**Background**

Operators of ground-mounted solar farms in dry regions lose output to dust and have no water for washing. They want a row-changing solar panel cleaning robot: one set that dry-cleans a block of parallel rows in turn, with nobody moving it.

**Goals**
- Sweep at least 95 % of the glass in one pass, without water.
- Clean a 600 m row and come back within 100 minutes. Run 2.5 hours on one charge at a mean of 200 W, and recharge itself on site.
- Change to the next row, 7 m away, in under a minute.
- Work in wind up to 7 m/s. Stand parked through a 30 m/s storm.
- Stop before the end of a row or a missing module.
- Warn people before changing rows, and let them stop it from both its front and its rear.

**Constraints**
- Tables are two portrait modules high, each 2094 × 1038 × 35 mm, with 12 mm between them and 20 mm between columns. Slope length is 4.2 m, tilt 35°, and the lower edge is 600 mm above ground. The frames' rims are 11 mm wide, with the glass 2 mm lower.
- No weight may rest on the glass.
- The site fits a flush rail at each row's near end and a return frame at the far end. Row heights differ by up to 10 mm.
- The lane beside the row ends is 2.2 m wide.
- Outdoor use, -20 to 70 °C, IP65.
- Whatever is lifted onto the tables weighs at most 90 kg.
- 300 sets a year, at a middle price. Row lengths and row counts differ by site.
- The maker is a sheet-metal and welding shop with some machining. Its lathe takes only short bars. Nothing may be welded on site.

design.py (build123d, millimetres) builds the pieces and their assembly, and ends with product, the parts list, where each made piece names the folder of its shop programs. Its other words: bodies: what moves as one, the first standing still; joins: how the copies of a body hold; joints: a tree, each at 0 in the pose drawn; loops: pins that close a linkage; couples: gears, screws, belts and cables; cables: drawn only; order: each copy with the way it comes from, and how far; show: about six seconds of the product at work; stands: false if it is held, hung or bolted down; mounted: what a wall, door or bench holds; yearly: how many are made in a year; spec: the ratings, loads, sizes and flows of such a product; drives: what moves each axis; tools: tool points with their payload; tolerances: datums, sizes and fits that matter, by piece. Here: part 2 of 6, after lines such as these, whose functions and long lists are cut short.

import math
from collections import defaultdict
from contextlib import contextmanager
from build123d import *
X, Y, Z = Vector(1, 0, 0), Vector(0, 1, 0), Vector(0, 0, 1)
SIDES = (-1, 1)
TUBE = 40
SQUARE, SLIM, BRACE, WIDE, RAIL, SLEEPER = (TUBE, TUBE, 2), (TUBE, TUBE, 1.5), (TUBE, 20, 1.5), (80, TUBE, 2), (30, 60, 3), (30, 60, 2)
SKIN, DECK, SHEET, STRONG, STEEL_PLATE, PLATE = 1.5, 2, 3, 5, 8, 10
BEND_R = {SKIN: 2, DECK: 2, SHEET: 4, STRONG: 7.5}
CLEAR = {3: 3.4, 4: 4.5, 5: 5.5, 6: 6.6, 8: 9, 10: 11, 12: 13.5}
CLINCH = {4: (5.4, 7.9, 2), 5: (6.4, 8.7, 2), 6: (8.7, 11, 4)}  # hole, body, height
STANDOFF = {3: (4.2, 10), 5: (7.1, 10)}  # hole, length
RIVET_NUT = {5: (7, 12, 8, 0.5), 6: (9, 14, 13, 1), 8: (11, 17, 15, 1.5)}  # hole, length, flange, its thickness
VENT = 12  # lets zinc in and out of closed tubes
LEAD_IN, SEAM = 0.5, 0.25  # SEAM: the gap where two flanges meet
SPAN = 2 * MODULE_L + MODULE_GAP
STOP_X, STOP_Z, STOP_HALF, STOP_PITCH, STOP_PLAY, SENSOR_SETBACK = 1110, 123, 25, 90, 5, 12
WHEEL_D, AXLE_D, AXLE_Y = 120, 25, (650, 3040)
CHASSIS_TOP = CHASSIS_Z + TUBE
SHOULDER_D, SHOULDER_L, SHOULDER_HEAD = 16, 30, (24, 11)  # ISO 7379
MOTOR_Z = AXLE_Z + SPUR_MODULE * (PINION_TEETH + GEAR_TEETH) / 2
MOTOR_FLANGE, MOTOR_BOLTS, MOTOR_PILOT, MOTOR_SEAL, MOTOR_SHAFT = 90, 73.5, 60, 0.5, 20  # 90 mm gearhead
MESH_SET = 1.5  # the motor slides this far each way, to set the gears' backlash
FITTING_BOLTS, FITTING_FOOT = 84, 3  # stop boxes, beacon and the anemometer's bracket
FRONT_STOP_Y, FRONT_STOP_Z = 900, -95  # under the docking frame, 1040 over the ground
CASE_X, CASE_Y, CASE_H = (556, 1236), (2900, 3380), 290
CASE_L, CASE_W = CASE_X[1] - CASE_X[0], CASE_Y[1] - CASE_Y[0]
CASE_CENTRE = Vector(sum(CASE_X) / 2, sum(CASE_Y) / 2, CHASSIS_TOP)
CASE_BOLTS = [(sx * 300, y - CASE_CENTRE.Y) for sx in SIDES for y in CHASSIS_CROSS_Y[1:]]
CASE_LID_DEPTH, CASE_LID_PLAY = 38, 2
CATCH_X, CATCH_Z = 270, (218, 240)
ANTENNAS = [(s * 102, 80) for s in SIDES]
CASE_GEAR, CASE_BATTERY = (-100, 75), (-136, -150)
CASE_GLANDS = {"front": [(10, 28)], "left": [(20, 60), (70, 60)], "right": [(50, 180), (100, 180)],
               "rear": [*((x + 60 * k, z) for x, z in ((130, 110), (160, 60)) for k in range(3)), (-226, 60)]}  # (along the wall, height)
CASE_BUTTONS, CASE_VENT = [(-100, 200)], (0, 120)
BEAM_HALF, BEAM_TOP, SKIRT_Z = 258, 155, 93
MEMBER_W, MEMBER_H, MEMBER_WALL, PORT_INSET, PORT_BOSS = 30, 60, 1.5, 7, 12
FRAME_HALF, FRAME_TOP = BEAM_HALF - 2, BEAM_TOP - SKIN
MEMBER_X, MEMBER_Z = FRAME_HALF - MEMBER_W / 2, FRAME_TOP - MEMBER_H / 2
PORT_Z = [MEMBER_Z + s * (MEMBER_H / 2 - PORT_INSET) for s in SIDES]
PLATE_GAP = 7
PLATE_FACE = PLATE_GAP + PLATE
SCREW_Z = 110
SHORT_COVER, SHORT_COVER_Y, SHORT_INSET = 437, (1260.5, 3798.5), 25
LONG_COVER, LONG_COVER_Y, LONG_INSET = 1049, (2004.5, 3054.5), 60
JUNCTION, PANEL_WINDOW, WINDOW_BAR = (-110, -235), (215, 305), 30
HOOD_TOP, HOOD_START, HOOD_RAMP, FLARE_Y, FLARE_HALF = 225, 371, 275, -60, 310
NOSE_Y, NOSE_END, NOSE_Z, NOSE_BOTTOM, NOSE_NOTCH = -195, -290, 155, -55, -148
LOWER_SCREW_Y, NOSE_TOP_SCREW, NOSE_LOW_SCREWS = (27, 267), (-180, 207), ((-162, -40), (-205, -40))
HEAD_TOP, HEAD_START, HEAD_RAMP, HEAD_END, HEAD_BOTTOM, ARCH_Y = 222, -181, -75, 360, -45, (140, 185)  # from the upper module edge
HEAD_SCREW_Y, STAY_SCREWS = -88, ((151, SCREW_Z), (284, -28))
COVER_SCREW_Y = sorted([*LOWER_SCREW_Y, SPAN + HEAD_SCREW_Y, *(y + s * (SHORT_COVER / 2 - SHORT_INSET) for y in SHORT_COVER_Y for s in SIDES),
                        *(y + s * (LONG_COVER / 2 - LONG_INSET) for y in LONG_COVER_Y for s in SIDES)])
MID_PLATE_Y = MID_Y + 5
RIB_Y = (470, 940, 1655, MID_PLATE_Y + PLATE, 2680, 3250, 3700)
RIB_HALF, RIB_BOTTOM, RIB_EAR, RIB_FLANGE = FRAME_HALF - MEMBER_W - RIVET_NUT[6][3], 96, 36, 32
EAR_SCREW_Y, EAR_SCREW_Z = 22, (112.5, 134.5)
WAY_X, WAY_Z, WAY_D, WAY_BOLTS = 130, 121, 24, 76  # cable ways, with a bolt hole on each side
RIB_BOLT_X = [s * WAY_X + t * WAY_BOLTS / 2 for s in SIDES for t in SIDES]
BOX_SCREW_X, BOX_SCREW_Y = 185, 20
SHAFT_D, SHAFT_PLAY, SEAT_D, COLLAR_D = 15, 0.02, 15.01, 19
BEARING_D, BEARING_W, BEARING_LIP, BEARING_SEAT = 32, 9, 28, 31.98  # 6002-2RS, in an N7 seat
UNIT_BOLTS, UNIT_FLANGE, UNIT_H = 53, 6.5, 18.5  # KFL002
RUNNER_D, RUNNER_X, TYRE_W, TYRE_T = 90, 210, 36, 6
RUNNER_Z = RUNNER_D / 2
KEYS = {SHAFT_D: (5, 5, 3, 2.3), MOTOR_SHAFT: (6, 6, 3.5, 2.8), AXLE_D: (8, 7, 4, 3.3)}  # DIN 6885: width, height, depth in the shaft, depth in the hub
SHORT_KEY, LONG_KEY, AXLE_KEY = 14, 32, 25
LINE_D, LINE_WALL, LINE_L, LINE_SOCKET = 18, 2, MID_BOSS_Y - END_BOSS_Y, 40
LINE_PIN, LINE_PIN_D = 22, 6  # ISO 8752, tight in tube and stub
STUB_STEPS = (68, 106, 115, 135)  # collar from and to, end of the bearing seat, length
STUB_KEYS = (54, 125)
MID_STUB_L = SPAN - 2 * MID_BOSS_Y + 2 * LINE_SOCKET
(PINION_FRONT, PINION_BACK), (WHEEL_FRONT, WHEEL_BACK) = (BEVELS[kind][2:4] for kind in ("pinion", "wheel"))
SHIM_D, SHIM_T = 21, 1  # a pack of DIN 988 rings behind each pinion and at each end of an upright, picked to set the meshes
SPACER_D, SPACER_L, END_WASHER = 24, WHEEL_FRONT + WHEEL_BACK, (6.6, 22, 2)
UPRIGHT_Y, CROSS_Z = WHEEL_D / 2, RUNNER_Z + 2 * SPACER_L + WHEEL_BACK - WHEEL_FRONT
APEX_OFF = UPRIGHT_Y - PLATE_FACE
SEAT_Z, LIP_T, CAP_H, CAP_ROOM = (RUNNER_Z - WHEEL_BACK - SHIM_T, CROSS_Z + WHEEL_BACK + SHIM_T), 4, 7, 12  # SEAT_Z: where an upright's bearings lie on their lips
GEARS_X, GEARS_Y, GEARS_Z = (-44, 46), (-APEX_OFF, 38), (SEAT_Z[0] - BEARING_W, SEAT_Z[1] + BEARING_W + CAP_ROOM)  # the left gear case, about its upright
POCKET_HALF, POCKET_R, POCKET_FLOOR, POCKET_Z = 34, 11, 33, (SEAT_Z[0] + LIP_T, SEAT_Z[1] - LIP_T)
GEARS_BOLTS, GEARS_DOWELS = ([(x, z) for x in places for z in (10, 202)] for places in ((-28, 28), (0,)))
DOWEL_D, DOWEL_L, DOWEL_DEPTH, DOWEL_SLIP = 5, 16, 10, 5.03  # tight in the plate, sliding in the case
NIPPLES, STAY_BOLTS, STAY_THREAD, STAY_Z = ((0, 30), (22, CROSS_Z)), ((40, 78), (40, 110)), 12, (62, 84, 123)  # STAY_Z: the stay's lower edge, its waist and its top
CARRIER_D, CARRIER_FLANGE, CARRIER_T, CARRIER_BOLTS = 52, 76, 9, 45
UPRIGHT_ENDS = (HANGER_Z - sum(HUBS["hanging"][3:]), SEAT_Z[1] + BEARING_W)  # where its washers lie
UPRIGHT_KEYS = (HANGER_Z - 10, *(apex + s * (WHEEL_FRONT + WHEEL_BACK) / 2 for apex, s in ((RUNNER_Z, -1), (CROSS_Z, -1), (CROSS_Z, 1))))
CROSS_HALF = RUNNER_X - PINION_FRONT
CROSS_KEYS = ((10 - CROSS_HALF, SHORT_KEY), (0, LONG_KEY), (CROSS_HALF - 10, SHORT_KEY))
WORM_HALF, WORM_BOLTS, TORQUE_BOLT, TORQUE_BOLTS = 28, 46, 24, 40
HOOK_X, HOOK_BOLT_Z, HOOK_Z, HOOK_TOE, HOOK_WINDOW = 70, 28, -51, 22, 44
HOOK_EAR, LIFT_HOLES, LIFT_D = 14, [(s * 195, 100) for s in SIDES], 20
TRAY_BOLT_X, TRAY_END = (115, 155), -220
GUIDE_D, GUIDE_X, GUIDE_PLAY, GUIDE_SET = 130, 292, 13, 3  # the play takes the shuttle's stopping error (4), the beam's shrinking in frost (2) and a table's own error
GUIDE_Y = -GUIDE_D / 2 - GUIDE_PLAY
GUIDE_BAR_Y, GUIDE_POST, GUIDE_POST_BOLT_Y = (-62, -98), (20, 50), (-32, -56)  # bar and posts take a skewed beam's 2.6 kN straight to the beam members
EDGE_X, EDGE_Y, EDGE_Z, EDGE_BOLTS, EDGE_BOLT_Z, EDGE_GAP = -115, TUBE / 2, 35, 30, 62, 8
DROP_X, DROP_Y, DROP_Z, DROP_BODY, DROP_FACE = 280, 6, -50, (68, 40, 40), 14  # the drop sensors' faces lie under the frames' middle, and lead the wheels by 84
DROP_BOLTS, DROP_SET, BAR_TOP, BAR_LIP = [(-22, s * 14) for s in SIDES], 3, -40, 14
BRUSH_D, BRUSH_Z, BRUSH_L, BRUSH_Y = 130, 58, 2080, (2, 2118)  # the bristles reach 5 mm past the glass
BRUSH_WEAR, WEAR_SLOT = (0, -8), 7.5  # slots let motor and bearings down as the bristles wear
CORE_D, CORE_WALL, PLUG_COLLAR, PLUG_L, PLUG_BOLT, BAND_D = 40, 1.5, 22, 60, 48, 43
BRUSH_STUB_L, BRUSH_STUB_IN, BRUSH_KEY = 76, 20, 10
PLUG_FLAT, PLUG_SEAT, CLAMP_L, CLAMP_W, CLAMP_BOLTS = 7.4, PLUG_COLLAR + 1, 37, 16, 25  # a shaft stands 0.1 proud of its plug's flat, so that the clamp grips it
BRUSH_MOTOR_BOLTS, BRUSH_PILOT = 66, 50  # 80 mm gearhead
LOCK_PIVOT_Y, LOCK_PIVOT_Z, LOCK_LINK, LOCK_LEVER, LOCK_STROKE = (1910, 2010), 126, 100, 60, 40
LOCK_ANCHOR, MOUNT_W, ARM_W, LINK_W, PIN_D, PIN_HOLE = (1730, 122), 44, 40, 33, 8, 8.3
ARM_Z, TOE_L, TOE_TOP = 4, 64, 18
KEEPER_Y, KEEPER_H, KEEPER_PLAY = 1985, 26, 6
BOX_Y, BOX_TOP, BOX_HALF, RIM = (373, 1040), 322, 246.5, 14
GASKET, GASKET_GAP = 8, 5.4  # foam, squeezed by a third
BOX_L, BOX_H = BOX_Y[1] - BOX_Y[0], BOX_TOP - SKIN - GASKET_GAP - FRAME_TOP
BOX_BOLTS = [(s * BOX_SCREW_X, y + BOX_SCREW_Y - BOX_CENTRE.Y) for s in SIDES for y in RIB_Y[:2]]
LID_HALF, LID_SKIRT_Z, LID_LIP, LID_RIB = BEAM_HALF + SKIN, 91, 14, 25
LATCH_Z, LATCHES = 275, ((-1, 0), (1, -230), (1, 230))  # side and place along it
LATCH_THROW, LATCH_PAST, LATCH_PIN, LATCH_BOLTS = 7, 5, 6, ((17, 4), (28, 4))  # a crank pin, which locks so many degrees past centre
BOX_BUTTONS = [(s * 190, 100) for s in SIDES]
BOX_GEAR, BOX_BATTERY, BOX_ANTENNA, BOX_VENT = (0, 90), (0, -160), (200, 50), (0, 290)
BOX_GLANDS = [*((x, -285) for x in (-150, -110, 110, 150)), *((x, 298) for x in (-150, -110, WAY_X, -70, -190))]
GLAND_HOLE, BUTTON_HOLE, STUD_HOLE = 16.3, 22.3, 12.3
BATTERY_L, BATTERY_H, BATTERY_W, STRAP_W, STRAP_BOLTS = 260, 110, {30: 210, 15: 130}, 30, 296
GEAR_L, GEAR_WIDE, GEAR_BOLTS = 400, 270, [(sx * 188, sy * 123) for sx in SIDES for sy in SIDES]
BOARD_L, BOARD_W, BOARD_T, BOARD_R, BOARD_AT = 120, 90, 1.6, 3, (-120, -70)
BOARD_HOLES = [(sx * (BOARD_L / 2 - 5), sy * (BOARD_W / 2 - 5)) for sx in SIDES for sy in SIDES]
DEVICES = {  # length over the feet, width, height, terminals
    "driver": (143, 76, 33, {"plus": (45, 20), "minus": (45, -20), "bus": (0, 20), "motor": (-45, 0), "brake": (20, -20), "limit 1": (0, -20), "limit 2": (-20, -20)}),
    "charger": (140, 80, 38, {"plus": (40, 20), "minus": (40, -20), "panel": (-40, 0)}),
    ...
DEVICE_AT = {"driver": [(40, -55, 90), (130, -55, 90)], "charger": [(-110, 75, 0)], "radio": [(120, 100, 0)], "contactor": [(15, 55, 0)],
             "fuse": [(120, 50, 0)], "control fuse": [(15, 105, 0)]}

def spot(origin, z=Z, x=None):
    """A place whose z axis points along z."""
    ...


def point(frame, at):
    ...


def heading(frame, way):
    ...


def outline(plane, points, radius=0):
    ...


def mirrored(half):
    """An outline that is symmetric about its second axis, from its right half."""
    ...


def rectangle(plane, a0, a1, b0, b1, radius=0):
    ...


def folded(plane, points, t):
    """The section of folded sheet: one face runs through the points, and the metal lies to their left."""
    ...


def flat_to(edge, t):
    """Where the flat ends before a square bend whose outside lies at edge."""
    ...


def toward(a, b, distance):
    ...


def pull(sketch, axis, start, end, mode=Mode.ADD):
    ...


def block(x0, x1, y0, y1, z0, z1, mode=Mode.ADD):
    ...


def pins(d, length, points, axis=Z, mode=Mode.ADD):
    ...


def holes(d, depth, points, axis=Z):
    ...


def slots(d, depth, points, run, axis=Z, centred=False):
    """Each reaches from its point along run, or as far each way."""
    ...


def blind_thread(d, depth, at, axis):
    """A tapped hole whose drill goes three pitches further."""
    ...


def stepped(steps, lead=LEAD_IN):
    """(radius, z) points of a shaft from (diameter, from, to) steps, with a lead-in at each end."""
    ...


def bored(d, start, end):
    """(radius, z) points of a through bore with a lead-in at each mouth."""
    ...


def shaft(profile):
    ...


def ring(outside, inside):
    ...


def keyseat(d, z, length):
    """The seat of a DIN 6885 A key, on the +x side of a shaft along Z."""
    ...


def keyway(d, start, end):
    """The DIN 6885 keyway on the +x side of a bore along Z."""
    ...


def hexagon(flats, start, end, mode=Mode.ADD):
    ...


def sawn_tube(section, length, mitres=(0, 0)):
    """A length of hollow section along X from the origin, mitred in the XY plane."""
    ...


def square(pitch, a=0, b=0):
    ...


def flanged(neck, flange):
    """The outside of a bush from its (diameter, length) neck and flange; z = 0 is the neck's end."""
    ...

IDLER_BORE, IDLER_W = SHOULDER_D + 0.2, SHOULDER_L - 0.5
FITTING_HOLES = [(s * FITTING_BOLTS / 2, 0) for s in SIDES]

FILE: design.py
def make_keeper_lug():
    """Two of them take the wind lock's arm between them."""
    with BuildPart() as lug:
        pull(outline(Plane.XY, [(-16, 0), (16, 0), (16, KEEPER_H), (-16, KEEPER_H)], 2), Z, -STEEL_PLATE / 2, STEEL_PLATE / 2)
    return lug.part


def make_button_plate():
    """Hangs from the right side member's inner face, and carries the front stop box."""
    with BuildPart() as plate:
        pull(rectangle(Plane.XY, -FITTING_BOLTS / 2 - 10, -FRONT_STOP_Z - 10, -20, 20, 5), Z, -STRONG, 0)
        holes(5, STRONG, FITTING_HOLES, -Z)
    return plate.part


def make_stop_post():
    with BuildPart() as post:
        sawn_tube(SLIM, STOP_Z + STOP_HALF)
        holes(VENT, SLIM[2], [(15, 0, TUBE / 2)], -Z)
    return post.part


def make_stop_plate():
    """Carries the buffer that the docked cleaner meets, and the sensor that sees it there."""
    with BuildPart() as plate:
        pull(rectangle(Plane.XY, -STOP_PITCH / 2 - 20, STOP_PITCH / 2 + STOP_HALF, -STOP_HALF, STOP_HALF, 8), Z, 0, STEEL_PLATE)
        holes(CLEAR[8], STEEL_PLATE, [(-STOP_PITCH / 2, 0)])
        holes(30.5, STEEL_PLATE, [(STOP_PITCH / 2, 0)])
    return plate.part


# Boxes of both machines: a folded trough with a rim, and two welded end walls


def trough(half, height, length):
    """Open along Y, with its underside on z = 0."""
    pull(folded(Plane.XZ, [(RIM - half, height), (-half, height), (-half, 0), (half, 0), (half, height), (half - RIM, height)], SKIN), Y, SKIN - length / 2, length / 2 - SKIN)


def end_wall(half, height, wing=0):
    """Closes a trough that lies toward +y, and stands out from it by wing; its outer face is y = 0."""
    # The weld fills the bend reliefs and is ground flat under the gasket; they are drawn open
    rim, top = half - RIM - 0.5, flat_to(height, SKIN)
    pull(rectangle(Plane.XZ, -half - wing, half + wing, 0, height, BEND_R[SKIN] + SKIN), Y, 0, SKIN)
    block(-rim - 2, rim + 2, 0, SKIN, top - 2, height, Mode.SUBTRACT)
    pull(folded(Plane.YZ, [(RIM, height), (0, height), (0, top - 5)], SKIN), X, -rim, rim)


def floor_holes(gear, battery):
    holes(STANDOFF[5][0], SKIN, [(gear[0] + x, gear[1] + y, 0) for x, y in GEAR_BOLTS])
    holes(CLINCH[5][0], SKIN, [(battery[0] + s * STRAP_BOLTS / 2, battery[1], 0) for s in SIDES])


def make_shuttle_box():
    with BuildPart() as across:
        trough(CASE_W / 2, CASE_H, CASE_L)
    with BuildPart() as box:
        add(across.part, rotation=(0, 0, 90))
        floor_holes(CASE_GEAR, CASE_BATTERY)
        holes(CLINCH[6][0], SKIN, CASE_BOLTS)
        holes(CLINCH[4][0], CASE_W, [(s * CATCH_X, -CASE_W / 2, z) for s in SIDES for z in CATCH_Z], Y)
        holes(GLAND_HOLE, SKIN, [(x, -CASE_W / 2, z) for x, z in CASE_GLANDS["front"]], Y)
        holes(GLAND_HOLE, SKIN, [(x, CASE_W / 2, z) for x, z in CASE_GLANDS["rear"]], -Y)
        holes(BUTTON_HOLE, SKIN, [(x, CASE_W / 2, z) for x, z in CASE_BUTTONS], -Y)
        holes(STUD_HOLE, SKIN, [(CASE_VENT[0], CASE_W / 2, CASE_VENT[1])], -Y)
    return box.part


def make_shuttle_box_left_wall():
    with BuildPart() as wall:
        end_wall(CASE_W / 2, CASE_H)
        holes(GLAND_HOLE, SKIN, [(-y, 0, z) for y, z in CASE_GLANDS["left"]], Y)
    return wall.part


def make_shuttle_box_right_wall():
    centre = AXLE_Y[1] - CASE_CENTRE.Y, MOTOR_Z - CHASSIS_TOP
    with BuildPart() as wall:
        end_wall(CASE_W / 2, CASE_H)
        holes(GLAND_HOLE, SKIN, [(y, 0, z) for y, z in CASE_GLANDS["right"]], Y)
        holes(MOTOR_PILOT + 0.5 + 2 * MESH_SET, SKIN, [(centre[0], 0, centre[1])], Y)
        holes(CLEAR[6] + 2 * MESH_SET, SKIN, [(y, 0, z) for y, z in square(MOTOR_BOLTS, *centre)], Y)
    return wall.part


CASE_LID_Z = CASE_H + GASKET_GAP + SKIN


def make_shuttle_box_lid():
    """The origin lies on its top."""
    x, y = (size / 2 + CASE_LID_PLAY + SKIN for size in (CASE_L, CASE_W))
    with BuildPart() as lid:
        pull(folded(Plane.XZ, [(x, -CASE_LID_DEPTH), (x, 0), (-x, 0), (-x, -CASE_LID_DEPTH)], SKIN), Y, -flat_to(y, SKIN), flat_to(y, SKIN))
        pull(folded(Plane.YZ, [(y, -CASE_LID_DEPTH), (y, 0), (-y, 0), (-y, -CASE_LID_DEPTH)], SKIN), X, -flat_to(x, SKIN), flat_to(x, SKIN))
        holes(STUD_HOLE, SKIN, ANTENNAS, -Z)
    return lid.part


def device_bolts(kind, x, y, angle):
    return [Vector(x, y) + (X * s * (DEVICES[kind][0] / 2 - 5)).rotate(Axis.Z, angle) for s in SIDES]


def make_mounting_plate():
    with BuildPart() as plate:
        pull(rectangle(Plane.XY, -GEAR_L / 2, GEAR_L / 2, -GEAR_WIDE / 2, GEAR_WIDE / 2, 5), Z, 0, SHEET)
        holes(CLEAR[5], SHEET, GEAR_BOLTS)
        holes(STANDOFF[3][0], SHEET, [(BOARD_AT[0] + x, BOARD_AT[1] + y) for x, y in BOARD_HOLES])
        holes(CLINCH[4][0], SHEET, [p for kind, places in DEVICE_AT.items() for at in places for p in device_bolts(kind, *at)])
        pull(rectangle(Plane.XY, BOARD_AT[0] - 40, BOARD_AT[0] + 40, BOARD_AT[1] - 25, BOARD_AT[1] + 25, 8), Z, 0, SHEET, Mode.SUBTRACT)
    return plate.part


def make_battery_strap():
    half, foot, top = BATTERY_L / 2 + SKIN + 0.5, STRAP_BOLTS / 2 + 10, BATTERY_H + SKIN
    with BuildPart() as strap:
        pull(folded(Plane.XZ, [(foot, SKIN), (half, SKIN), (half, top), (-half, top), (-half, SKIN), (-foot, SKIN)], SKIN), Y, -STRAP_W / 2, STRAP_W / 2)
        holes(CLEAR[5], SKIN, [(s * STRAP_BOLTS / 2, 0, 0) for s in SIDES])
    return strap.part


def make_controller_board():
    with BuildPart() as board:
        pull(rectangle(Plane.XY, -BOARD_L / 2, BOARD_L / 2, -BOARD_W / 2, BOARD_W / 2, BOARD_R), Z, 0, BOARD_T)
        holes(3.2, BOARD_T, BOARD_HOLES)
    return board.part


# Cleaner's beam. Its pieces keep x = 0 on the brush's centre plane and z = 0 on the module frames.

PORT_CORE, PORT_THREAD = 6.8, 24


def member_section():
    """A hollow extrusion with two screw ports."""
    port = MEMBER_H / 2 - PORT_INSET
    with BuildSketch() as section:
        RectangleRounded(MEMBER_W, MEMBER_H, 2)
        RectangleRounded(MEMBER_W - 2 * MEMBER_WALL, MEMBER_H - 2 * MEMBER_WALL, 1, mode=Mode.SUBTRACT)
        with Locations((0, port), (0, -port)):
            Circle(PORT_BOSS / 2)
            Rectangle(PORT_BOSS - 3, 2 * (PORT_INSET - MEMBER_WALL))
            Circle(PORT_CORE / 2, mode=Mode.SUBTRACT)
        Rectangle(3, 2 * port, mode=Mode.SUBTRACT)
    return section.sketch


def make_right_beam_member():
    """Along Y from the lower module edge, about its own centre line."""
    with BuildPart() as member:
        pull(Plane.XZ * member_section(), Y, -PLATE_GAP, SPAN + PLATE_GAP)
        for y, axis in ((-PLATE_GAP, Y), (SPAN + PLATE_GAP, -Y)):
            holes(8, PORT_THREAD, [(0, y, z - MEMBER_Z) for z in PORT_Z], axis)
        holes(RIVET_NUT[5][0], MEMBER_WALL, [(MEMBER_W / 2, y, SCREW_Z - MEMBER_Z) for y in COVER_SCREW_Y], -X)
        holes(RIVET_NUT[6][0], MEMBER_WALL, [(-MEMBER_W / 2, y + EAR_SCREW_Y, z - MEMBER_Z) for y in RIB_Y for z in EAR_SCREW_Z], X)
    return member.part


def make_left_beam_member():
    return mirror(make_right_beam_member(), Plane.YZ)


def make_rib():
    """Bridges the brush; its web's lower face is y = 0."""
    web, shelf = flat_to(RIB_HALF, SHEET), flat_to(FRAME_TOP, SHEET)
    with BuildPart() as rib:
        pull(folded(Plane.XY, [(-RIB_HALF, RIB_EAR), (-RIB_HALF, 0), (RIB_HALF, 0), (RIB_HALF, RIB_EAR)], SHEET), Z, RIB_BOTTOM, shelf - 2)
        pull(folded(Plane.YZ, [(RIB_FLANGE, FRAME_TOP), (0, FRAME_TOP), (0, RIB_BOTTOM)], SHEET), X, 10 - web, web - 10)
        holes(BRUSH_D + 14, SHEET, [(0, 0, BRUSH_Z)], Y)
        holes(WAY_D, SHEET, [(s * WAY_X, 0, WAY_Z) for s in SIDES], Y)
        holes(CLEAR[6], SHEET, [(x, 0, WAY_Z) for x in RIB_BOLT_X], Y)
        holes(CLEAR[6], 2 * RIB_HALF, [(-RIB_HALF, EAR_SCREW_Y, z) for z in EAR_SCREW_Z], X)
        holes(CLINCH[6][0], SHEET, [(s * BOX_SCREW_X, BOX_SCREW_Y, FRAME_TOP) for s in SIDES], -Z)
    return rib.part


def unit_bolts(x, z):
    return [(x + s * UNIT_BOLTS / 2, z) for s in SIDES]


# The three bearing plates are drawn flat: their x is the cleaner's, but reversed on the upper one, their y its height.
RUNNER_AXES = [(s * RUNNER_X, RUNNER_Z) for s in SIDES]
RUNNER_UNIT_BOLTS = [p for axis in RUNNER_AXES for p in unit_bolts(*axis)]
PORTS = [(s * MEMBER_X, z) for s in SIDES for z in PORT_Z]
HOOK_BOLTS = [(s * HOOK_X, HOOK_BOLT_Z) for s in SIDES]
LOWER_UNIT_BOLTS = [(x, z + s * UNIT_BOLTS / 2) for x, z in RUNNER_AXES for s in SIDES]  # these units stand on end, beside the guide posts
TRAY_BOLTS = [(s * x, GUIDE_Y) for s in SIDES for x in TRAY_BOLT_X]
GUIDE_POST_BOLTS = [(s * MEMBER_X, y) for s in SIDES for y in GUIDE_POST_BOLT_Y]
EDGE_BOLT_AT = [(EDGE_X + t * EDGE_BOLTS / 2, EDGE_BOLT_Z) for t in SIDES]
GEARS_BOLT_AT, DOWEL_AT, STAY_BOLT_AT, NIPPLE_AT = ([(s * (RUNNER_X - x), z) for s in SIDES for x, z in places] for places in (GEARS_BOLTS, GEARS_DOWELS, STAY_BOLTS, NIPPLES))
TORQUE_BOLT_AT = [(WORM_HALF + TORQUE_BOLT, CROSS_Z + s * TORQUE_BOLTS / 2) for s in SIDES]
PLATE_BOTTOM, LOWER_PLATE_TOP, SHAFT_HOLE, COUNTERSINK = 12, FRAME_TOP + 6, 24, 18


def countersinks(points, axis):
    """For M8 screws whose heads lie at the points, toward axis."""
    with Locations(*(spot(p, axis) for p in points)):
        CounterSinkHole(CLEAR[8] / 2, COUNTERSINK / 2, counter_sink_angle=90)


def make_lower_end_plate():
    """Its outer face is z = PLATE."""
    low, top = 8, LOWER_PLATE_TOP
    with BuildPart() as plate:
        pull(outline(Plane.XY, mirrored([(48, 4), (56, low), (FRAME_HALF, low), (FRAME_HALF, top), (205, top), (180, 115), (80, 100), (50, 112)]), 5), Z, 0, PLATE)
        holes(SHAFT_HOLE, PLATE, RUNNER_AXES)
        slots(BRUSH_PILOT + 0.4, PLATE, [(0, BRUSH_Z)], BRUSH_WEAR)
        slots(WEAR_SLOT, PLATE, square(BRUSH_MOTOR_BOLTS, 0, BRUSH_Z), BRUSH_WEAR)
        holes(6, PLATE, [*LOWER_UNIT_BOLTS, *HOOK_BOLTS, *EDGE_BOLT_AT])
        holes(LIFT_D, PLATE, LIFT_HOLES)  # with the upper plate's windows, they take the slings that first set the cleaner on its dock
        holes(CLEAR[8], PLATE, PORTS)
    return plate.part


def make_middle_plate():
    half = RUNNER_X + 38
    with BuildPart() as plate:
        pull(outline(Plane.XY, mirrored([(45, 32), (80, 85), (140, 85), (172, 22), (half, 22), (half, 68), (218, 88), (185, 145)]), 5), Z, 0, PLATE)
        holes(SHAFT_HOLE, PLATE, RUNNER_AXES)
        slots(SHAFT_HOLE, PLATE, [(0, BRUSH_Z)], -Y * BRUSH_Z)  # open, so that the brush's stub drops out with its bearing
        slots(WEAR_SLOT, PLATE, unit_bolts(0, BRUSH_Z), BRUSH_WEAR)
        holes(WAY_D + 8, PLATE, [(s * WAY_X, WAY_Z) for s in SIDES])
        holes(6, PLATE, [*RUNNER_UNIT_BOLTS, *((x, WAY_Z) for x in RIB_BOLT_X[:2])])
        holes(CLEAR[6], PLATE, [(x, WAY_Z) for x in RIB_BOLT_X[2:]])
    return plate.part


def make_upper_end_plate():
    """Its outer face, z = PLATE, closes both gear cases. Seats and dowel holes are cut in one set-up, since they set the bevel gears."""
    (low, high), inner = GEARS_Z, RUNNER_X - GEARS_X[1] - 4
    with BuildPart() as plate:
        pull(outline(Plane.XY, mirrored([(inner - 10, PLATE_BOTTOM), (inner, low), (FRAME_HALF, low), (FRAME_HALF, high), (inner, high), (inner - 15, CROSS_Z + 38)]), 5), Z, 0, PLATE)
        for s in SIDES:
            pull(rectangle(Plane.XY, s * 55, s * (inner - 4), 45, 120, 12), Z, 0, PLATE, Mode.SUBTRACT)
        pull(rectangle(Plane.XY, -20, 90, 132, 184, 12), Z, 0, PLATE, Mode.SUBTRACT)
        slots(SHAFT_HOLE, PLATE, [(0, BRUSH_Z)], BRUSH_WEAR)
        slots(WEAR_SLOT, PLATE, unit_bolts(0, BRUSH_Z), BRUSH_WEAR)
        holes(BEARING_LIP, PLATE, RUNNER_AXES)
        with Locations(*((x, y, PLATE) for x, y in RUNNER_AXES)):
            CounterSinkHole(BEARING_SEAT / 2, BEARING_D / 2 + LEAD_IN, BEARING_W, 90)
        holes(DOWEL_D - 0.2, PLATE, DOWEL_AT)
        holes(DOWEL_D, PLATE - 1, [(x, y, 1) for x, y in DOWEL_AT])
        holes(6, PLATE, UPPER_THREADS)
        countersinks([(x, y, PLATE) for x, y in PORTS], Z)
    return plate.part


UPPER_THREADS = [*HOOK_BOLTS, *GEARS_BOLT_AT, *((-x, z) for x, z in TORQUE_BOLT_AT)]


def make_hook():
    """Reaches under the module edge. y = 0 is that edge."""
    back, top = -PLATE_FACE - SHEET, HOOK_BOLT_Z + 12
    with BuildPart() as hook:
        pull(folded(Plane.YZ, [(back, top), (back, HOOK_Z), (HOOK_TOE, HOOK_Z)], SHEET), X, -HOOK_X - HOOK_EAR, HOOK_X + HOOK_EAR)
        pull(rectangle(Plane.XZ, -HOOK_WINDOW, HOOK_WINDOW, -15, top + 20, 8), Y, back, -PLATE_FACE, Mode.SUBTRACT)
        holes(CLEAR[6], SHEET, [(x, back, z) for x, z in HOOK_BOLTS], Y)
    return hook.part


BAR_BACK, BAR_FLOOR = -PLATE_FACE - 2 * SHEET, DROP_Z - DROP_BODY[2]
DROP_SENSORS = [spot((s * DROP_X, DROP_Y, BAR_FLOOR), Z, X * s) for s in SIDES]


def make_sensor_bar():
    """Hangs in slots on a hook's screws, and holds a drop sensor under the module frames ahead of each wheel. Its wall is cut down beside their faces."""
    (length, width, _), low, top = DROP_BODY, BAR_FLOOR - SHEET, HOOK_BOLT_Z + 12
    half, front, lip = DROP_X + length / 2, DROP_Y + width / 2, BAR_FLOOR + BAR_LIP
    with BuildPart() as bar:
        pull(folded(Plane.YZ, [(BAR_BACK, top), (BAR_BACK, low), (front, low)], SHEET), X, -half, half)
        for a, b in ((HOOK_EAR - HOOK_X, HOOK_X - HOOK_EAR), *((s * (HOOK_X + HOOK_EAR), s * (half + 10)) for s in SIDES)):
            pull(rectangle(Plane.XZ, a, b, BAR_TOP, top + 10, 5), Y, BAR_BACK, BAR_BACK + SHEET, Mode.SUBTRACT)
        for s in SIDES:
            pull(outline(Plane.XZ, [(s * x, z) for x, z in ((DROP_X - 110, BAR_TOP), (DROP_X - 40, lip), (half, lip), (half, BAR_TOP))]), Y, BAR_BACK, BAR_BACK + SHEET, Mode.SUBTRACT)
        pull(rectangle(Plane.XY, length - half, half - length, 0, front + 10, 5), Z, low, BAR_FLOOR, Mode.SUBTRACT)
        slots(CLEAR[6], SHEET, [(x, BAR_BACK, z) for x, z in HOOK_BOLTS], Z * DROP_SET, Y, centred=True)
        holes(CLEAR[4], SHEET, [point(at, bolt) for at in DROP_SENSORS for bolt in DROP_BOLTS], -Z)
    return bar.part


def make_guide_bar():
    """Carries both guide wheels, and passes under the brush's motor."""
    (front, back), end, face = GUIDE_BAR_Y, FLARE_HALF - SKIN - 1, -PLATE_FACE - 1
    with BuildPart() as bar:
        pull(outline(Plane.XY, mirrored([(MEMBER_X - 65, front), (MEMBER_X - 18, face), (FRAME_HALF, face), (end, front), (end, back)]), 8), Z, 0, PLATE)
        slots(CLEAR[10], PLATE, [(s * GUIDE_X, GUIDE_Y, 0) for s in SIDES], Y * GUIDE_SET, centred=True)  # set to the table's span
        holes(6, PLATE, TRAY_BOLTS)
        countersinks(GUIDE_POST_BOLTS, -Z)
    return bar.part


GUIDE_POST_Y, GUIDE_POST_THREAD = (-PLATE_FACE - GUIDE_POST[1], -PLATE_FACE), 17


def make_guide_post():
    """Stands on the guide bar."""
    with BuildPart() as post:
        block(-GUIDE_POST[0] / 2, GUIDE_POST[0] / 2, *GUIDE_POST_Y, PLATE, LOWER_PLATE_TOP)
        holes(CLEAR[8], GUIDE_POST[1], [(0, GUIDE_POST_Y[0], z) for z in PORT_Z], Y)
        for y in GUIDE_POST_BOLT_Y:
            blind_thread(8, GUIDE_POST_THREAD, (0, y, PLATE), Z)
    return post.part


GUIDE_SLEEVE_L = SHOULDER_L + 2.5
GUIDE_SLEEVE, GUIDE_SLEEVE_BORE = flanged((SHOULDER_D - 0.03, SHOULDER_L), (28, GUIDE_SLEEVE_L - SHOULDER_L)), 10.2


def make_guide_sleeve():
    """A guide wheel's axle, bolted under the guide bar."""
    with BuildPart() as sleeve:
        shaft(GUIDE_SLEEVE)
        Hole(GUIDE_SLEEVE_BORE / 2)
    return sleeve.part


def make_guide_tray():
    """The lower chamber's floor: it hangs under the guide bar, and carries the nose's sides."""
    side, (front, back), near = FLARE_HALF - SKIN, GUIDE_BAR_Y, NOSE_NOTCH - 2
    edge = flat_to(side, SHEET)
    with BuildPart() as tray:
        half = [(TRAY_BOLT_X[1] + 15, front), (230, near), (edge, near), (edge, TRAY_END), (215, TRAY_END), (TRAY_BOLT_X[0] - 15, back)]
        pull(outline(Plane.XY, mirrored(half)), Z, -SHEET, 0)
        flange = folded(Plane.XZ, [(side, NOSE_BOTTOM + 3), (side, 0), (edge - 5, 0)], SHEET)
        for section in (flange, mirror(flange, Plane.YZ, mode=Mode.PRIVATE)):
            pull(section, Y, TRAY_END, near)
        holes(CLEAR[6], SHEET, TRAY_BOLTS, -Z)
        holes(CLINCH[5][0], 2 * side, [(-side, y, z) for y, z in NOSE_LOW_SCREWS], X)
    return tray.part


GUIDE_OUTSIDE = stepped([(GUIDE_D, 0, IDLER_W)], 2)
GUIDE_INSIDE = bored(IDLER_BORE, 0, IDLER_W)


def make_guide_wheel():
    with BuildPart() as wheel:
        ring(GUIDE_OUTSIDE, GUIDE_INSIDE)
    return wheel.part


def make_sensor_bracket():
    with BuildPart() as bracket:
        pull(folded(Plane.YZ, [(-PLATE_GAP, EDGE_BOLT_Z + 12), (-PLATE_GAP, EDGE_Z), (EDGE_Y + 18, EDGE_Z)], SHEET), X, -25, 25)
        holes(18.5, SHEET, [(0, EDGE_Y, EDGE_Z)])
        holes(CLEAR[6], SHEET, [(s * EDGE_BOLTS / 2, -PLATE_GAP, EDGE_BOLT_Z) for s in SIDES], Y)
    return bracket.part


# Travel drive: its bevel gears run in grease, in two cases that the upper end plate, sealed bearings and caps close

RUN_D = SHAFT_D - SHAFT_PLAY
END_STUB = stepped([(RUN_D, 0, STUB_STEPS[0]), (COLLAR_D, *STUB_STEPS[:2]), (SEAT_D, *STUB_STEPS[1:3]), (RUN_D, *STUB_STEPS[2:])])
MID_STUB = stepped([(RUN_D, 0, MID_STUB_L)])
CROSS_SHAFT = stepped([(RUN_D, -CROSS_HALF, CROSS_HALF)])
BRUSH_STUB = stepped([(RUN_D, 0, BRUSH_STUB_L)])
BRUSH_STUB_KEYS = (BRUSH_STUB_IN - BRUSH_KEY, BRUSH_STUB_L - BRUSH_STUB_IN + BRUSH_KEY)
UPRIGHT_Z = (UPRIGHT_ENDS[0] + 0.5, GEARS_Z[0], SEAT_Z[0], UPRIGHT_ENDS[1] - 0.5)
UPRIGHT = stepped([(RUN_D, *UPRIGHT_Z[:2]), (SEAT_D, *UPRIGHT_Z[1:3]), (RUN_D, *UPRIGHT_Z[2:])])
UPRIGHT_THREAD = 13
SPACER_OUTSIDE, SPACER_INSIDE = stepped([(SPACER_D, 0, SPACER_L)]), bored(SHAFT_D, 0, SPACER_L)


def line_pin_holes(places):
    holes(LINE_PIN_D, LINE_D, [(0, -LINE_D / 2, z) for z in places], Y)

def make_end_stub():
    """Carries a running wheel on one side of its collar, a bearing and, at the upper end, a pinion on the other."""
    with BuildPart() as stub:
        shaft(END_STUB)
        for z in STUB_KEYS:
            keyseat(SHAFT_D, z, SHORT_KEY)
        line_pin_holes([LINE_SOCKET - LINE_PIN])
    return stub.part


def make_middle_stub():
    with BuildPart() as stub:
        shaft(MID_STUB)
        keyseat(SHAFT_D, STUB_KEYS[0], SHORT_KEY)
        line_pin_holes([LINE_SOCKET - LINE_PIN, MID_STUB_L - LINE_SOCKET + LINE_PIN])
    return stub.part


def make_long_shaft():
    with BuildPart() as tube:
        pins(LINE_D, LINE_L, [(0, 0, 0)])
        holes(LINE_D - 2 * LINE_WALL, LINE_L, [(0, 0, 0)])
        holes(SHAFT_D, LINE_SOCKET + 3, [(0, 0, 0), (0, 0, LINE_L - LINE_SOCKET - 3)])
        line_pin_holes([LINE_PIN, LINE_L - LINE_PIN])
    return tube.part


def make_upright_shaft():
    """It has a keyseat for the upper wheel on either side of the cross shaft."""
    with BuildPart() as upright:
        shaft(UPRIGHT)
        for z in UPRIGHT_KEYS:
            keyseat(SHAFT_D, z, SHORT_KEY)
        blind_thread(6, UPRIGHT_THREAD, (0, 0, UPRIGHT_Z[0]), Z)
        blind_thread(6, UPRIGHT_THREAD, (0, 0, UPRIGHT_Z[-1]), -Z)
    return upright.part


def make_bearing_spacer():
    """The upright's keys pass through its keyway."""
    with BuildPart() as spacer:
        ring(SPACER_OUTSIDE, SPACER_INSIDE)
        keyway(SHAFT_D, 0, SPACER_L)
    return spacer.part


CARRIER_DEPTH = GEARS_X[1] - POCKET_HALF + POCKET_R


def make_left_gear_case():
    """Its pocket holds both meshes of one upright. The open face goes on the end plate with flange sealant; the cross shaft comes in from +x."""
    (_, inboard), (face, back), (bottom, top) = GEARS_X, GEARS_Y, GEARS_Z
    with BuildPart() as case:
        block(*GEARS_X, *GEARS_Y, *GEARS_Z)
        pull(rectangle(Plane.XZ, -POCKET_HALF, POCKET_HALF, *POCKET_Z, POCKET_R), Y, face, POCKET_FLOOR, Mode.SUBTRACT)
        holes(BEARING_LIP, top - bottom, [(0, 0, bottom)])
        for z, way, seat in zip(GEARS_Z, (-Z, Z), SEAT_Z):
            with Locations(spot((0, 0, z), way)):
                CounterSinkHole(BEARING_SEAT / 2, BEARING_D / 2 + LEAD_IN, abs(seat - z), 90)
        with Locations(spot((inboard, 0, CROSS_Z), X)):
            CounterSinkHole(CARRIER_D / 2, CARRIER_D / 2 + LEAD_IN, CARRIER_DEPTH, 90)
        holes(5, CARRIER_DEPTH, [(inboard, y, z) for y, z in square(CARRIER_BOLTS, 0, CROSS_Z)], -X)
        holes(CLEAR[6], back - face, [(x, face, z) for x, z in GEARS_BOLTS], Y)
        for d, depth in ((DOWEL_SLIP, DOWEL_DEPTH), (DOWEL_D - 0.2, DOWEL_DEPTH + 1)):
            holes(d, depth, [(x, face, z) for x, z in GEARS_DOWELS], Y)
        holes(6, back - POCKET_FLOOR, [(x, back, z) for x, z in NIPPLES], -Y)
        for x, z in STAY_BOLTS:
            blind_thread(6, STAY_THREAD, (x, back, z), -Y)
    return case.part


def make_right_gear_case():
    return mirror(make_left_gear_case(), Plane.YZ)


CARRIER_Z = (PINION_BACK + SHIM_T - 1, GEARS_X[1], PINION_BACK + SHIM_T + BEARING_W, GEARS_X[1] + CARRIER_T)  # spigot's end, shoulder, bearing's lip, back
CARRIER_OUTSIDE = stepped([(CARRIER_D - 0.03, *CARRIER_Z[:2]), (CARRIER_FLANGE, *CARRIER_Z[1::2])])
CARRIER_INSIDE = [*bored(BEARING_SEAT, *CARRIER_Z[::2])[:2], (BEARING_SEAT / 2, CARRIER_Z[2]), (BEARING_LIP / 2, CARRIER_Z[2]), *bored(BEARING_LIP, *CARRIER_Z[2:])[2:]]


def make_pinion_carrier():
    """Closes the bore through which a cross shaft's pinion enters its case, and holds a bearing right behind that pinion; z = 0 is the apex."""
    with BuildPart() as carrier:
        ring(CARRIER_OUTSIDE, CARRIER_INSIDE)
        holes(CLEAR[5], CARRIER_T, [(x, y, GEARS_X[1]) for x, y in square(CARRIER_BOLTS)])
    return carrier.part


def make_cross_shaft():
    with BuildPart() as bar:
        shaft(CROSS_SHAFT)
        for z, length in CROSS_KEYS:
            keyseat(SHAFT_D, z, length)
    return bar.part


def make_torque_arm():
    """Keeps the gearbox, which hangs on the cross shaft, from turning."""
    with BuildPart() as arm:
        pull(folded(Plane.XY, [(0, -14), (0, -APEX_OFF), (TORQUE_BOLT + 12, -APEX_OFF)], SHEET), Z, -34, 34)
        holes(CLEAR[6] + 0.4, SHEET, [(0, -WORM_BOLTS / 2, s * WORM_BOLTS / 2) for s in SIDES], X)
        holes(CLEAR[6] + 0.4, SHEET, [(TORQUE_BOLT, -APEX_OFF, s * TORQUE_BOLTS / 2) for s in SIDES], Y)
    return arm.part


STAY_Y = UPRIGHT_Y + GEARS_Y[1]


def make_hood_stay():
    """Ties the two gear cases together and carries the upper hood's sides. y = 0 is the upper module edge."""
    half, (low, waist, high), (end, foot) = BEAM_HALF - SKIN, STAY_Z, STAY_SCREWS[1]
    with BuildPart() as stay:
        pull(folded(Plane.XY, [(-half, end + 15), (-half, STAY_Y), (half, STAY_Y), (half, end + 15)], SHEET), Z, foot - 14, high)
        side = [(STAY_Y, low), (ARCH_Y[0] + 12, low), (end - 18, foot - 14), (end + 15, foot - 14), (end + 15, foot + 14), (ARCH_Y[0] + 28, high), (STAY_Y, high)]
        pull(outline(Plane.YZ, side), X, -half, half, Mode.INTERSECT)
        pull(outline(Plane.XZ, mirrored([(145, waist), (160, high + 1)])), Y, STAY_Y, STAY_Y + SHEET, Mode.SUBTRACT)
        holes(CLEAR[6], SHEET, [(x, STAY_Y, z) for x, z in STAY_BOLT_AT], Y)
        holes(CLINCH[5][0], 2 * half, [(-half, y, z) for y, z in STAY_SCREWS], X)
    return stay.part


# Brush. A roller is changed on the dock: with its two clamps off and the open seats turned up, it drops off its shafts,
# and slides out downward between the dock's cross members. Motor, stubs and bearings stay where they are.

CORE_L = BRUSH_L - 2 * PLUG_COLLAR
PLUG_OUTSIDE = stepped([(CORE_D, 0, PLUG_COLLAR), (CORE_D - 2 * CORE_WALL - 0.3, PLUG_COLLAR, PLUG_L)])
PLUG_INSIDE = bored(SHAFT_D, 0, PLUG_L)
CLAMP_HOLES = [(s * CLAMP_BOLTS / 2, 0) for s in SIDES]
PLUG_THREADS = [(-PLUG_FLAT, y, PLUG_COLLAR / 2) for y, _ in CLAMP_HOLES]


def make_brush_tube():
    with BuildPart() as tube:
        pins(CORE_D, CORE_L, [(0, 0, 0)])
        holes(CORE_D - 2 * CORE_WALL, CORE_L, [(0, 0, 0)])
        holes(CLEAR[6], CORE_D, [(0, -CORE_D / 2, z) for z in (PLUG_BOLT - PLUG_COLLAR, CORE_L - PLUG_BOLT + PLUG_COLLAR)], Y)
    return tube.part


def make_brush_plug():
    """Its collar is open toward -x, so that it goes onto its keyed shaft from the side."""
    with BuildPart() as plug:
        ring(PLUG_OUTSIDE, PLUG_INSIDE)
        keyway(SHAFT_D, 0, PLUG_L)
        block(-CORE_D, -PLUG_FLAT, -CORE_D, CORE_D, 0, PLUG_SEAT, Mode.SUBTRACT)
        block(-CORE_D, 0, -SHAFT_D / 2, SHAFT_D / 2, 0, PLUG_SEAT, Mode.SUBTRACT)
        holes(5, CORE_D, PLUG_THREADS, X)
        holes(CLEAR[6], CORE_D, [(0, -CORE_D / 2, PLUG_BOLT)], Y)
    return plug.part


def make_brush_clamp():
    with BuildPart() as clamp:
        pull(rectangle(Plane.XY, -CLAMP_L / 2, CLAMP_L / 2, -CLAMP_W / 2, CLAMP_W / 2, 4), Z, 0, STRONG)
        holes(CLEAR[5], STRONG, CLAMP_HOLES)
    return clamp.part


def make_brush_stub():
    with BuildPart() as stub:
        shaft(BRUSH_STUB)
        for z in BRUSH_STUB_KEYS:
            keyseat(SHAFT_D, z, SHORT_KEY)
    return stub.part


# Wind lock


MOUNT_Y = RIB_Y[2]
MOUNT_L = MID_PLATE_Y - MOUNT_Y


def make_lock_mount():
    """A channel from a rib to the middle plate, which wind on the locked cleaner twists; y = 0 is the rib's web."""
    half, top, low = MOUNT_W / 2, LOCK_PIVOT_Z + 23, LOCK_PIVOT_Z - 22
    ends, reach = (SHEET + BEND_R[STRONG] + STRONG, flat_to(MOUNT_L, STRONG)), WAY_BOLTS / 2 + 12
    with BuildPart() as mount:
        pull(folded(Plane.XZ, [(half, low), (half, top), (-half, top), (-half, low)], STRONG), Y, ends[0] + 4, ends[1] - 4)
        wall = folded(Plane.XY, [(reach, MOUNT_L), (half - STRONG, MOUNT_L), (half - STRONG, SHEET), (reach, SHEET)], STRONG)
        for section in (wall, mirror(wall, Plane.YZ, mode=Mode.PRIVATE)):
            pull(section, Z, low, flat_to(top, STRONG) - 4)
        holes(CLEAR[6], MOUNT_L, [(s * WAY_BOLTS / 2, 0, WAY_Z) for s in SIDES], Y)
        holes(PIN_HOLE, MOUNT_W, [(-half, y - MOUNT_Y, z) for y, z in (LOCK_ANCHOR, *((y, LOCK_PIVOT_Z) for y in LOCK_PIVOT_Y))], X)
    return mount.part


def make_lock_link():
    """Hangs from the origin; the middle hole takes the actuator's rod."""
    half, eye, back = LINK_W / 2, 11, 21
    with BuildPart() as link:
        pull(folded(Plane.XY, [(half, -eye), (half, back), (-half, back), (-half, -eye)], SHEET), Z, -LOCK_LINK - eye, eye)
        with BuildSketch(Plane.YZ) as side:
            with Locations((0, -LOCK_LINK / 2)):
                SlotCenterToCenter(LOCK_LINK, 2 * eye, rotation=90)
                Rectangle(back, LOCK_LINK - 32, align=(Align.MIN, Align.CENTER))
        pull(side.sketch, X, -half, half, Mode.INTERSECT)
        holes(PIN_HOLE, LINK_W, [(-half, 0, -z) for z in (0, LOCK_LEVER, LOCK_LINK)], X)
    return link.part


def make_lock_arm():
    """The origin is its first pivot. Its bends lead it down between the dock's lugs, and the end of its swing slides the toe under the gate.
    The links then stand upright, so that lift puts no load on the actuator."""
    half, second, top = ARM_W / 2, LOCK_PIVOT_Y[1] - LOCK_PIVOT_Y[0], 14
    low, toe = (z - LOCK_PIVOT_Z + LOCK_LINK for z in (ARM_Z, TOE_TOP))
    with BuildPart() as arm:
        pull(folded(Plane.XZ, [(-half, top), (-half, low), (half, low), (half, top)], SHEET), Y, -TOE_L, second + top)
        side = [(-TOE_L, low), (second + top, low), (second + top, top), (-top, top), (-top - 6, toe), (8 - TOE_L, toe), (-TOE_L, toe - 3)]
        pull(outline(Plane.YZ, side), X, -half, half, Mode.INTERSECT)
        holes(PIN_HOLE, ARM_W, [(-half, y, 0) for y in (0, second)], X)
    return arm.part


# Skin


def cover(length, inset):
    pull(folded(Plane.XZ, [(BEAM_HALF, SKIRT_Z), (BEAM_HALF, BEAM_TOP), (-BEAM_HALF, BEAM_TOP), (-BEAM_HALF, SKIRT_Z)], SKIN), Y, -length / 2, length / 2)
    side_holes([(s * (length / 2 - inset), SCREW_Z) for s in SIDES])


def side_holes(places, d=CLEAR[5] + 1, half=BEAM_HALF):
    holes(d, 2 * half, [(-half, y, z) for y, z in places], X)


def make_plain_cover():
    with BuildPart() as plain:
        cover(SHORT_COVER, SHORT_INSET)
    return plain.part


def make_panel_cover():
    with BuildPart() as backing:
        cover(LONG_COVER, LONG_INSET)
        with BuildSketch() as windows:  # under the panel, whose junction box hangs through one of them
            with GridLocations(*(size + WINDOW_BAR for size in PANEL_WINDOW), 2, 3):
                RectangleRounded(*PANEL_WINDOW, 12)
        pull(windows.sketch, Z, FRAME_TOP, BEAM_TOP, Mode.SUBTRACT)
    return backing.part


def hood_sides(top, start, end, side):
    """Both side walls of a hood, folded down from its top between start and end."""
    pull(folded(Plane.XZ, [(BEAM_HALF, top - 10), (BEAM_HALF, top), (-BEAM_HALF, top), (-BEAM_HALF, top - 10)], SKIN), Y, start, end)
    for s in SIDES:
        pull(outline(Plane.YZ, side), X * s, BEAM_HALF - SKIN, BEAM_HALF)


def make_lower_hood():
    inside, flare = BEAM_HALF - SKIN - SEAM, FLARE_HALF - SKIN
    narrow, wide, foot = flat_to(BEAM_HALF, SKIN), flat_to(flare, SKIN), BEAM_TOP + 2
    ramp, nose = [(HOOD_START, foot), (HOOD_RAMP, HOOD_TOP)], [(NOSE_Y, HOOD_TOP), (NOSE_END, NOSE_Z), (NOSE_END, NOSE_BOTTOM)]
    with BuildPart() as hood:
        for half, line in ((narrow, [*ramp, (FLARE_Y - 2, HOOD_TOP)]), (inside, [ramp[0], toward(*ramp[::-1], 8)]),
                           (wide, [(FLARE_Y - 2, HOOD_TOP), *nose]), (flare - SEAM, [toward(*nose[:2], 8), *nose[1:]])):
            pull(folded(Plane.YZ, line, SKIN), X, -half, half)
        start, end = FLARE_Y + 2, HOOD_RAMP - 2
        hood_sides(HOOD_TOP, start, end, [(start, SKIRT_Z), (HOOD_START, SKIRT_Z), (HOOD_START, foot), (HOOD_RAMP + 7, HOOD_TOP - 5), (start, HOOD_TOP - 5)])
        tab = NOSE_TOP_SCREW[1] - 12  # takes the nose's sides
        pull(folded(Plane.XZ, [(flare, tab), (flare, HOOD_TOP), (-flare, HOOD_TOP), (-flare, tab)], SKIN), Y, NOSE_Y + 3, FLARE_Y - 8)
        side_holes([(y, SCREW_Z) for y in LOWER_SCREW_Y])
        side_holes([NOSE_TOP_SCREW], CLINCH[5][0], flare)
    return hood.part


def make_right_nose_side():
    """Closes the flare; the guide wheel looks out under its rear."""
    step = FLARE_Y - 25
    with BuildPart() as cheek:
        pull(folded(Plane.XY, [(FLARE_HALF, NOSE_END), (FLARE_HALF, FLARE_Y), (BEAM_HALF + 0.5, FLARE_Y)], SKIN), Z, NOSE_BOTTOM, HOOD_TOP)
        side = [(FLARE_Y, HOOD_TOP), (NOSE_Y, HOOD_TOP), (NOSE_END, NOSE_Z), (NOSE_END, NOSE_BOTTOM), (NOSE_NOTCH, NOSE_BOTTOM), (NOSE_NOTCH, 2), (step, 2), (step + 15, 24), (FLARE_Y, 24)]
        pull(outline(Plane.YZ, side), X, 0, FLARE_HALF, Mode.INTERSECT)
        side_holes([NOSE_TOP_SCREW, *NOSE_LOW_SCREWS], half=FLARE_HALF)
    return cheek.part


def make_left_nose_side():
    return mirror(make_right_nose_side(), Plane.YZ)


def make_upper_hood():
    """y = 0 is the upper module edge; the arch clears wheels and modules."""
    inside, narrow, foot = BEAM_HALF - SKIN - SEAM, flat_to(BEAM_HALF, SKIN), BEAM_TOP + 2
    start, end = HEAD_RAMP + 2, flat_to(HEAD_END, SKIN) - 1
    back, ramp = [(HEAD_END, HEAD_BOTTOM), (HEAD_END, HEAD_TOP)], [(HEAD_RAMP, HEAD_TOP), (HEAD_START, foot)]
    with BuildPart() as hood:
        for half, line in ((narrow, [*back, *ramp]), (inside, [back[0], toward(*back[::-1], 8)]), (inside, [toward(*ramp, 8), ramp[1]])):
            pull(folded(Plane.YZ, line, SKIN), X, -half, half)
        low = HEAD_TOP - 5
        hood_sides(HEAD_TOP, start, end, [(HEAD_START, SKIRT_Z), (ARCH_Y[0], SKIRT_Z), (ARCH_Y[1], HEAD_BOTTOM), (HEAD_END, HEAD_BOTTOM), (HEAD_END, low), (HEAD_RAMP - 8, low), (HEAD_START, foot)])
        side_holes([(HEAD_SCREW_Y, SCREW_Z), *STAY_SCREWS])
    return hood.part


# A latch's z axis points out of the lid's skirt, and its x axis up
LATCH_AT = [spot((s * LID_HALF, y, LATCH_Z - FRAME_TOP), X * s, Z) for s, y in LATCHES]
LATCH_WALL = BOX_HALF - LID_HALF
LATCH_CRANK = (X * LATCH_THROW).rotate(Axis.Z, LATCH_PAST)


def make_control_box():
    with BuildPart() as box:
        trough(BOX_HALF, BOX_H, BOX_L)
        floor_holes(BOX_GEAR, BOX_BATTERY)
        holes(CLEAR[6], SKIN, BOX_BOLTS)
        holes(GLAND_HOLE, SKIN, BOX_GLANDS)
        holes(STUD_HOLE, SKIN, [BOX_VENT])
        for at in LATCH_AT:
            holes(CLEAR[4], SKIN, [point(at, (x, y, LATCH_WALL)) for x, y in LATCH_BOLTS], -heading(at, Z))
    return box.part


def make_control_box_front():
    with BuildPart() as wall:
        end_wall(BOX_HALF, BOX_H, FRAME_HALF - BOX_HALF)
        holes(BUTTON_HOLE, SKIN, [(x, 0, z) for x, z in BOX_BUTTONS], Y)
    return wall.part


def make_control_box_back():
    with BuildPart() as wall:
        end_wall(BOX_HALF, BOX_H, FRAME_HALF - BOX_HALF)
        holes(STUD_HOLE, SKIN, [(-BOX_ANTENNA[0], 0, BOX_ANTENNA[1])], Y)
    return wall.part


def make_control_box_lid():
    """Lifts off once its latches are open; its skirts go down beside the beam, and its lips cover the end joints."""
    end = BOX_L / 2 + 1 + SKIN
    with BuildPart() as lid:
        for plane, axis, half, other, low in ((Plane.XZ, Y, LID_HALF, end, LID_SKIRT_Z), (Plane.YZ, X, end, LID_HALF, BOX_TOP - LID_LIP)):
            pull(folded(plane, [(half, low), (half, BOX_TOP), (-half, BOX_TOP), (-half, low)], SKIN), axis, -flat_to(other, SKIN), flat_to(other, SKIN))
        for s in SIDES:
            block(s * (LID_HALF - SKIN), s * LID_HALF, SKIN - end + SEAM, end - SKIN - SEAM, LID_SKIRT_Z, BOX_TOP - 6)
        for s, y in LATCHES:
            holes(BUTTON_HOLE, SKIN, [(s * LID_HALF, y, LATCH_Z)], -X * s)
    return lid.part


def make_latch_keeper():
    """On the box's wall, about a latch's axis. The open crank pin comes down beside it."""
    nose, heel, _ = LATCH_CRANK + Vector(LATCH_PIN / 2, LATCH_PIN / 2)
    front = LATCH_PIN / 2 + 0.5 - LATCH_THROW
    with BuildPart() as keeper:
        pull(outline(Plane.XY, [(nose, front), (34, front), (34, 12), (2, 12), (2, heel), (nose, heel)], 1.5), Z, 0, STRONG)
        holes(4, STRONG, LATCH_BOLTS)
    return keeper.part


def make_lid_rib():
    """Keeps the lid flat on its gasket."""
    half = BOX_HALF - RIM - 3
    with BuildPart() as rib:
        pull(folded(Plane.YZ, [(LID_RIB, 0), (0, 0), (0, -LID_RIB)], SKIN), X, -half, half)
    return rib.part


# Bought: standard parts

SCREW_HEADS = {"ISO4762": {4: (7, 4), 5: (8.5, 5), 6: (10, 6), 8: (13, 8), 10: (16, 10), 12: (18, 12)},
               "ISO7380": {3: (5.7, 1.65), 4: (7.6, 2.2), 5: (9.5, 2.75), 6: (10.5, 3.3)}}
LOCK_NUTS = {6: (10, 5.2, 7), 8: (13, 6.8, 9.2), 10: (16, 8.4, 11.4)}  # flats, hexagon, overall
THIN_NUTS = {12: (18, 6), 16: (24, 8), 18: (24, 4), 22: (27, 5), 30: (36, 5)}
GUIDE_WASHER, SLOT_WASHER, TRACK_WASHER, SEAL_WASHER = (10.5, 30, 2.5), (6.4, 12, 1.6), (8.4, 16, 1.6), (6.7, 11, 1)


def make_screw(standard, d, length):
    with BuildPart() as screw:
        shaft([(d * 0.38, -length), (d / 2, -length + min(0.12 * d, 0.6)), (d / 2, 0)])
        if standard == "ISO4026":
            hexagon(d / 2, -d / 2, 0, Mode.SUBTRACT)
        elif standard == "ISO10642":
            shaft([(d / 2, -0.62 * d), (1.12 * d, 0)])
            hexagon(0.62 * d, -0.44 * d, 0, Mode.SUBTRACT)
        else:
            head, high = SCREW_HEADS[standard][d]
            shaft([(head / 2, 0), (head / 2, high)] if standard == "ISO4762" else [(head / 2, 0), (head / 2, 0.15 * high), (0.45 * head, 0.4 * high), (0.38 * d, high)])
            hexagon(0.6 * d, 0.45 * high, high, Mode.SUBTRACT)
    return screw.part


def make_lock_nut(d):
    flats, body, high = LOCK_NUTS[d]
    with BuildPart() as nut:
        hexagon(flats, 0, body)
        shaft([(0.47 * flats, body), (0.4 * flats, high)])
        holes(d, high, [(0, 0, 0)])
    return nut.part


def make_thin_nut(d):
    flats, high = THIN_NUTS[d]
    with BuildPart() as nut:
        hexagon(flats, 0, high)
        holes(d, high, [(0, 0, 0)])
    return nut.part


def make_sleeve(bore, outside, high):
    """A washer, or a clinch standoff."""
    with BuildPart() as sleeve:
        pins(outside, high, [(0, 0, 0)])
        holes(bore, high, [(0, 0, 0)])
    return sleeve.part


def make_clinch_nut(d):
    shank, body, high = CLINCH[d]
    with BuildPart() as nut:
        ring([(shank / 2, -0.9), (shank / 2, 0), (body / 2, 0), (body / 2, high)], [(d / 2, -0.9), (d / 2, high)])
    return nut.part


def make_rivet_nut(d):
    shank, length, flange, high = RIVET_NUT[d]
    with BuildPart() as nut:
        ring([(shank / 2, -length), (shank / 2, 0), (flange / 2, 0), (flange / 2, high)], [(d / 2, -length), (d / 2, high)])
    return nut.part


def make_key(d, length):
    """Along Z, with its underside on x = 0."""
    width, height, _, _ = KEYS[d]
    with BuildPart() as key:
        with BuildSketch(Plane.YZ):
            SlotOverall(length, width, rotation=90)
        extrude(amount=height)
    return key.part


def make_dowel():
    with BuildPart() as dowel:
        shaft(stepped([(DOWEL_D, 0, DOWEL_L)]))
    return dowel.part


def make_spring_pin():
    with BuildPart() as pin:
        ring(stepped([(LINE_PIN_D, -LINE_D, 0)]), [(1.8, -LINE_D), (1.8, 0)])
        block(0, LINE_PIN_D, -0.3, 0.3, -LINE_D, 0, Mode.SUBTRACT)
    return pin.part


def make_bearing_cap():
    with BuildPart() as cap:
        shaft(stepped([(BEARING_D, -CAP_H, 0)]))
        holes(BEARING_D - 4, CAP_H - 2, [(0, 0, -CAP_H)])
    return cap.part


NIPPLE_THREAD = 5


def make_grease_nipple():
    with BuildPart() as nipple:
        shaft([(3, -NIPPLE_THREAD), (3, 3), (2.2, 4), (2.2, 6), (3.2, 7.5), (3.2, 8.5), (2, 10)])
        hexagon(7, 0, 3)
    return nipple.part


def make_shoulder_screw():
    """The shoulder ends on z = 0, the thread points to -z."""
    head, high = SHOULDER_HEAD
    with BuildPart() as screw:
        shaft(stepped([(12, -18, 0), (SHOULDER_D - 0.03, 0, SHOULDER_L), (head, SHOULDER_L, SHOULDER_L + high)]))
        hexagon(8, SHOULDER_L + 4, SHOULDER_L + high, Mode.SUBTRACT)
    return screw.part


CLIP_T = 0.9


PIN_LENGTHS = {LINK_W: 40, ARM_W: 45, MOUNT_W: 50}


def make_clevis_pin(grip):
    groove = -grip - 0.4 - CLIP_T - 0.05
    with BuildPart() as pin:
        shaft(stepped([(PIN_D, -PIN_LENGTHS[grip], groove), (7, groove, groove + CLIP_T + 0.05), (PIN_D, groove + CLIP_T + 0.05, 0), (14, 0, 3)]))
    return pin.part


def make_e_clip():
    with BuildPart() as clip:
        pins(14, CLIP_T, [(0, 0, 0)])
        holes(7, CLIP_T, [(0, 0, 0)])
        pull(outline(Plane.XY, [(0, -2.9), (3, -2.9), (7, -4), (7, 4), (3, 2.9), (0, 2.9)]), Z, 0, CLIP_T, Mode.SUBTRACT)
    return clip.part


def make_bearing_inner_ring():
    return make_sleeve(SHAFT_D, 20.4, BEARING_W)


def make_bearing_outer_ring():
    """With its two seals, which lie a little below its faces, clear of the shims and washers on the inner ring."""
    lip, seal, sunk = 10.3, 13.5, 0.3
    with BuildPart() as outer:
        ring([(BEARING_D / 2, 0), (BEARING_D / 2, BEARING_W)], [(seal, 0), (seal, sunk), (lip, sunk), (lip, BEARING_W - sunk), (seal, BEARING_W - sunk), (seal, BEARING_W)])
    return outer.part


GLAND_L = 25


def make_gland():
    with BuildPart() as gland:
        shaft([(8, -8), (8, 0), (7.6, 0), (7.6, 5.5), (10.6, 5.5), (10.6, 19), (7.6, GLAND_L)])
        hexagon(19, 0, 3.5)
        holes(9.5, GLAND_L + 8, [(0, 0, -8)])
    return gland.part
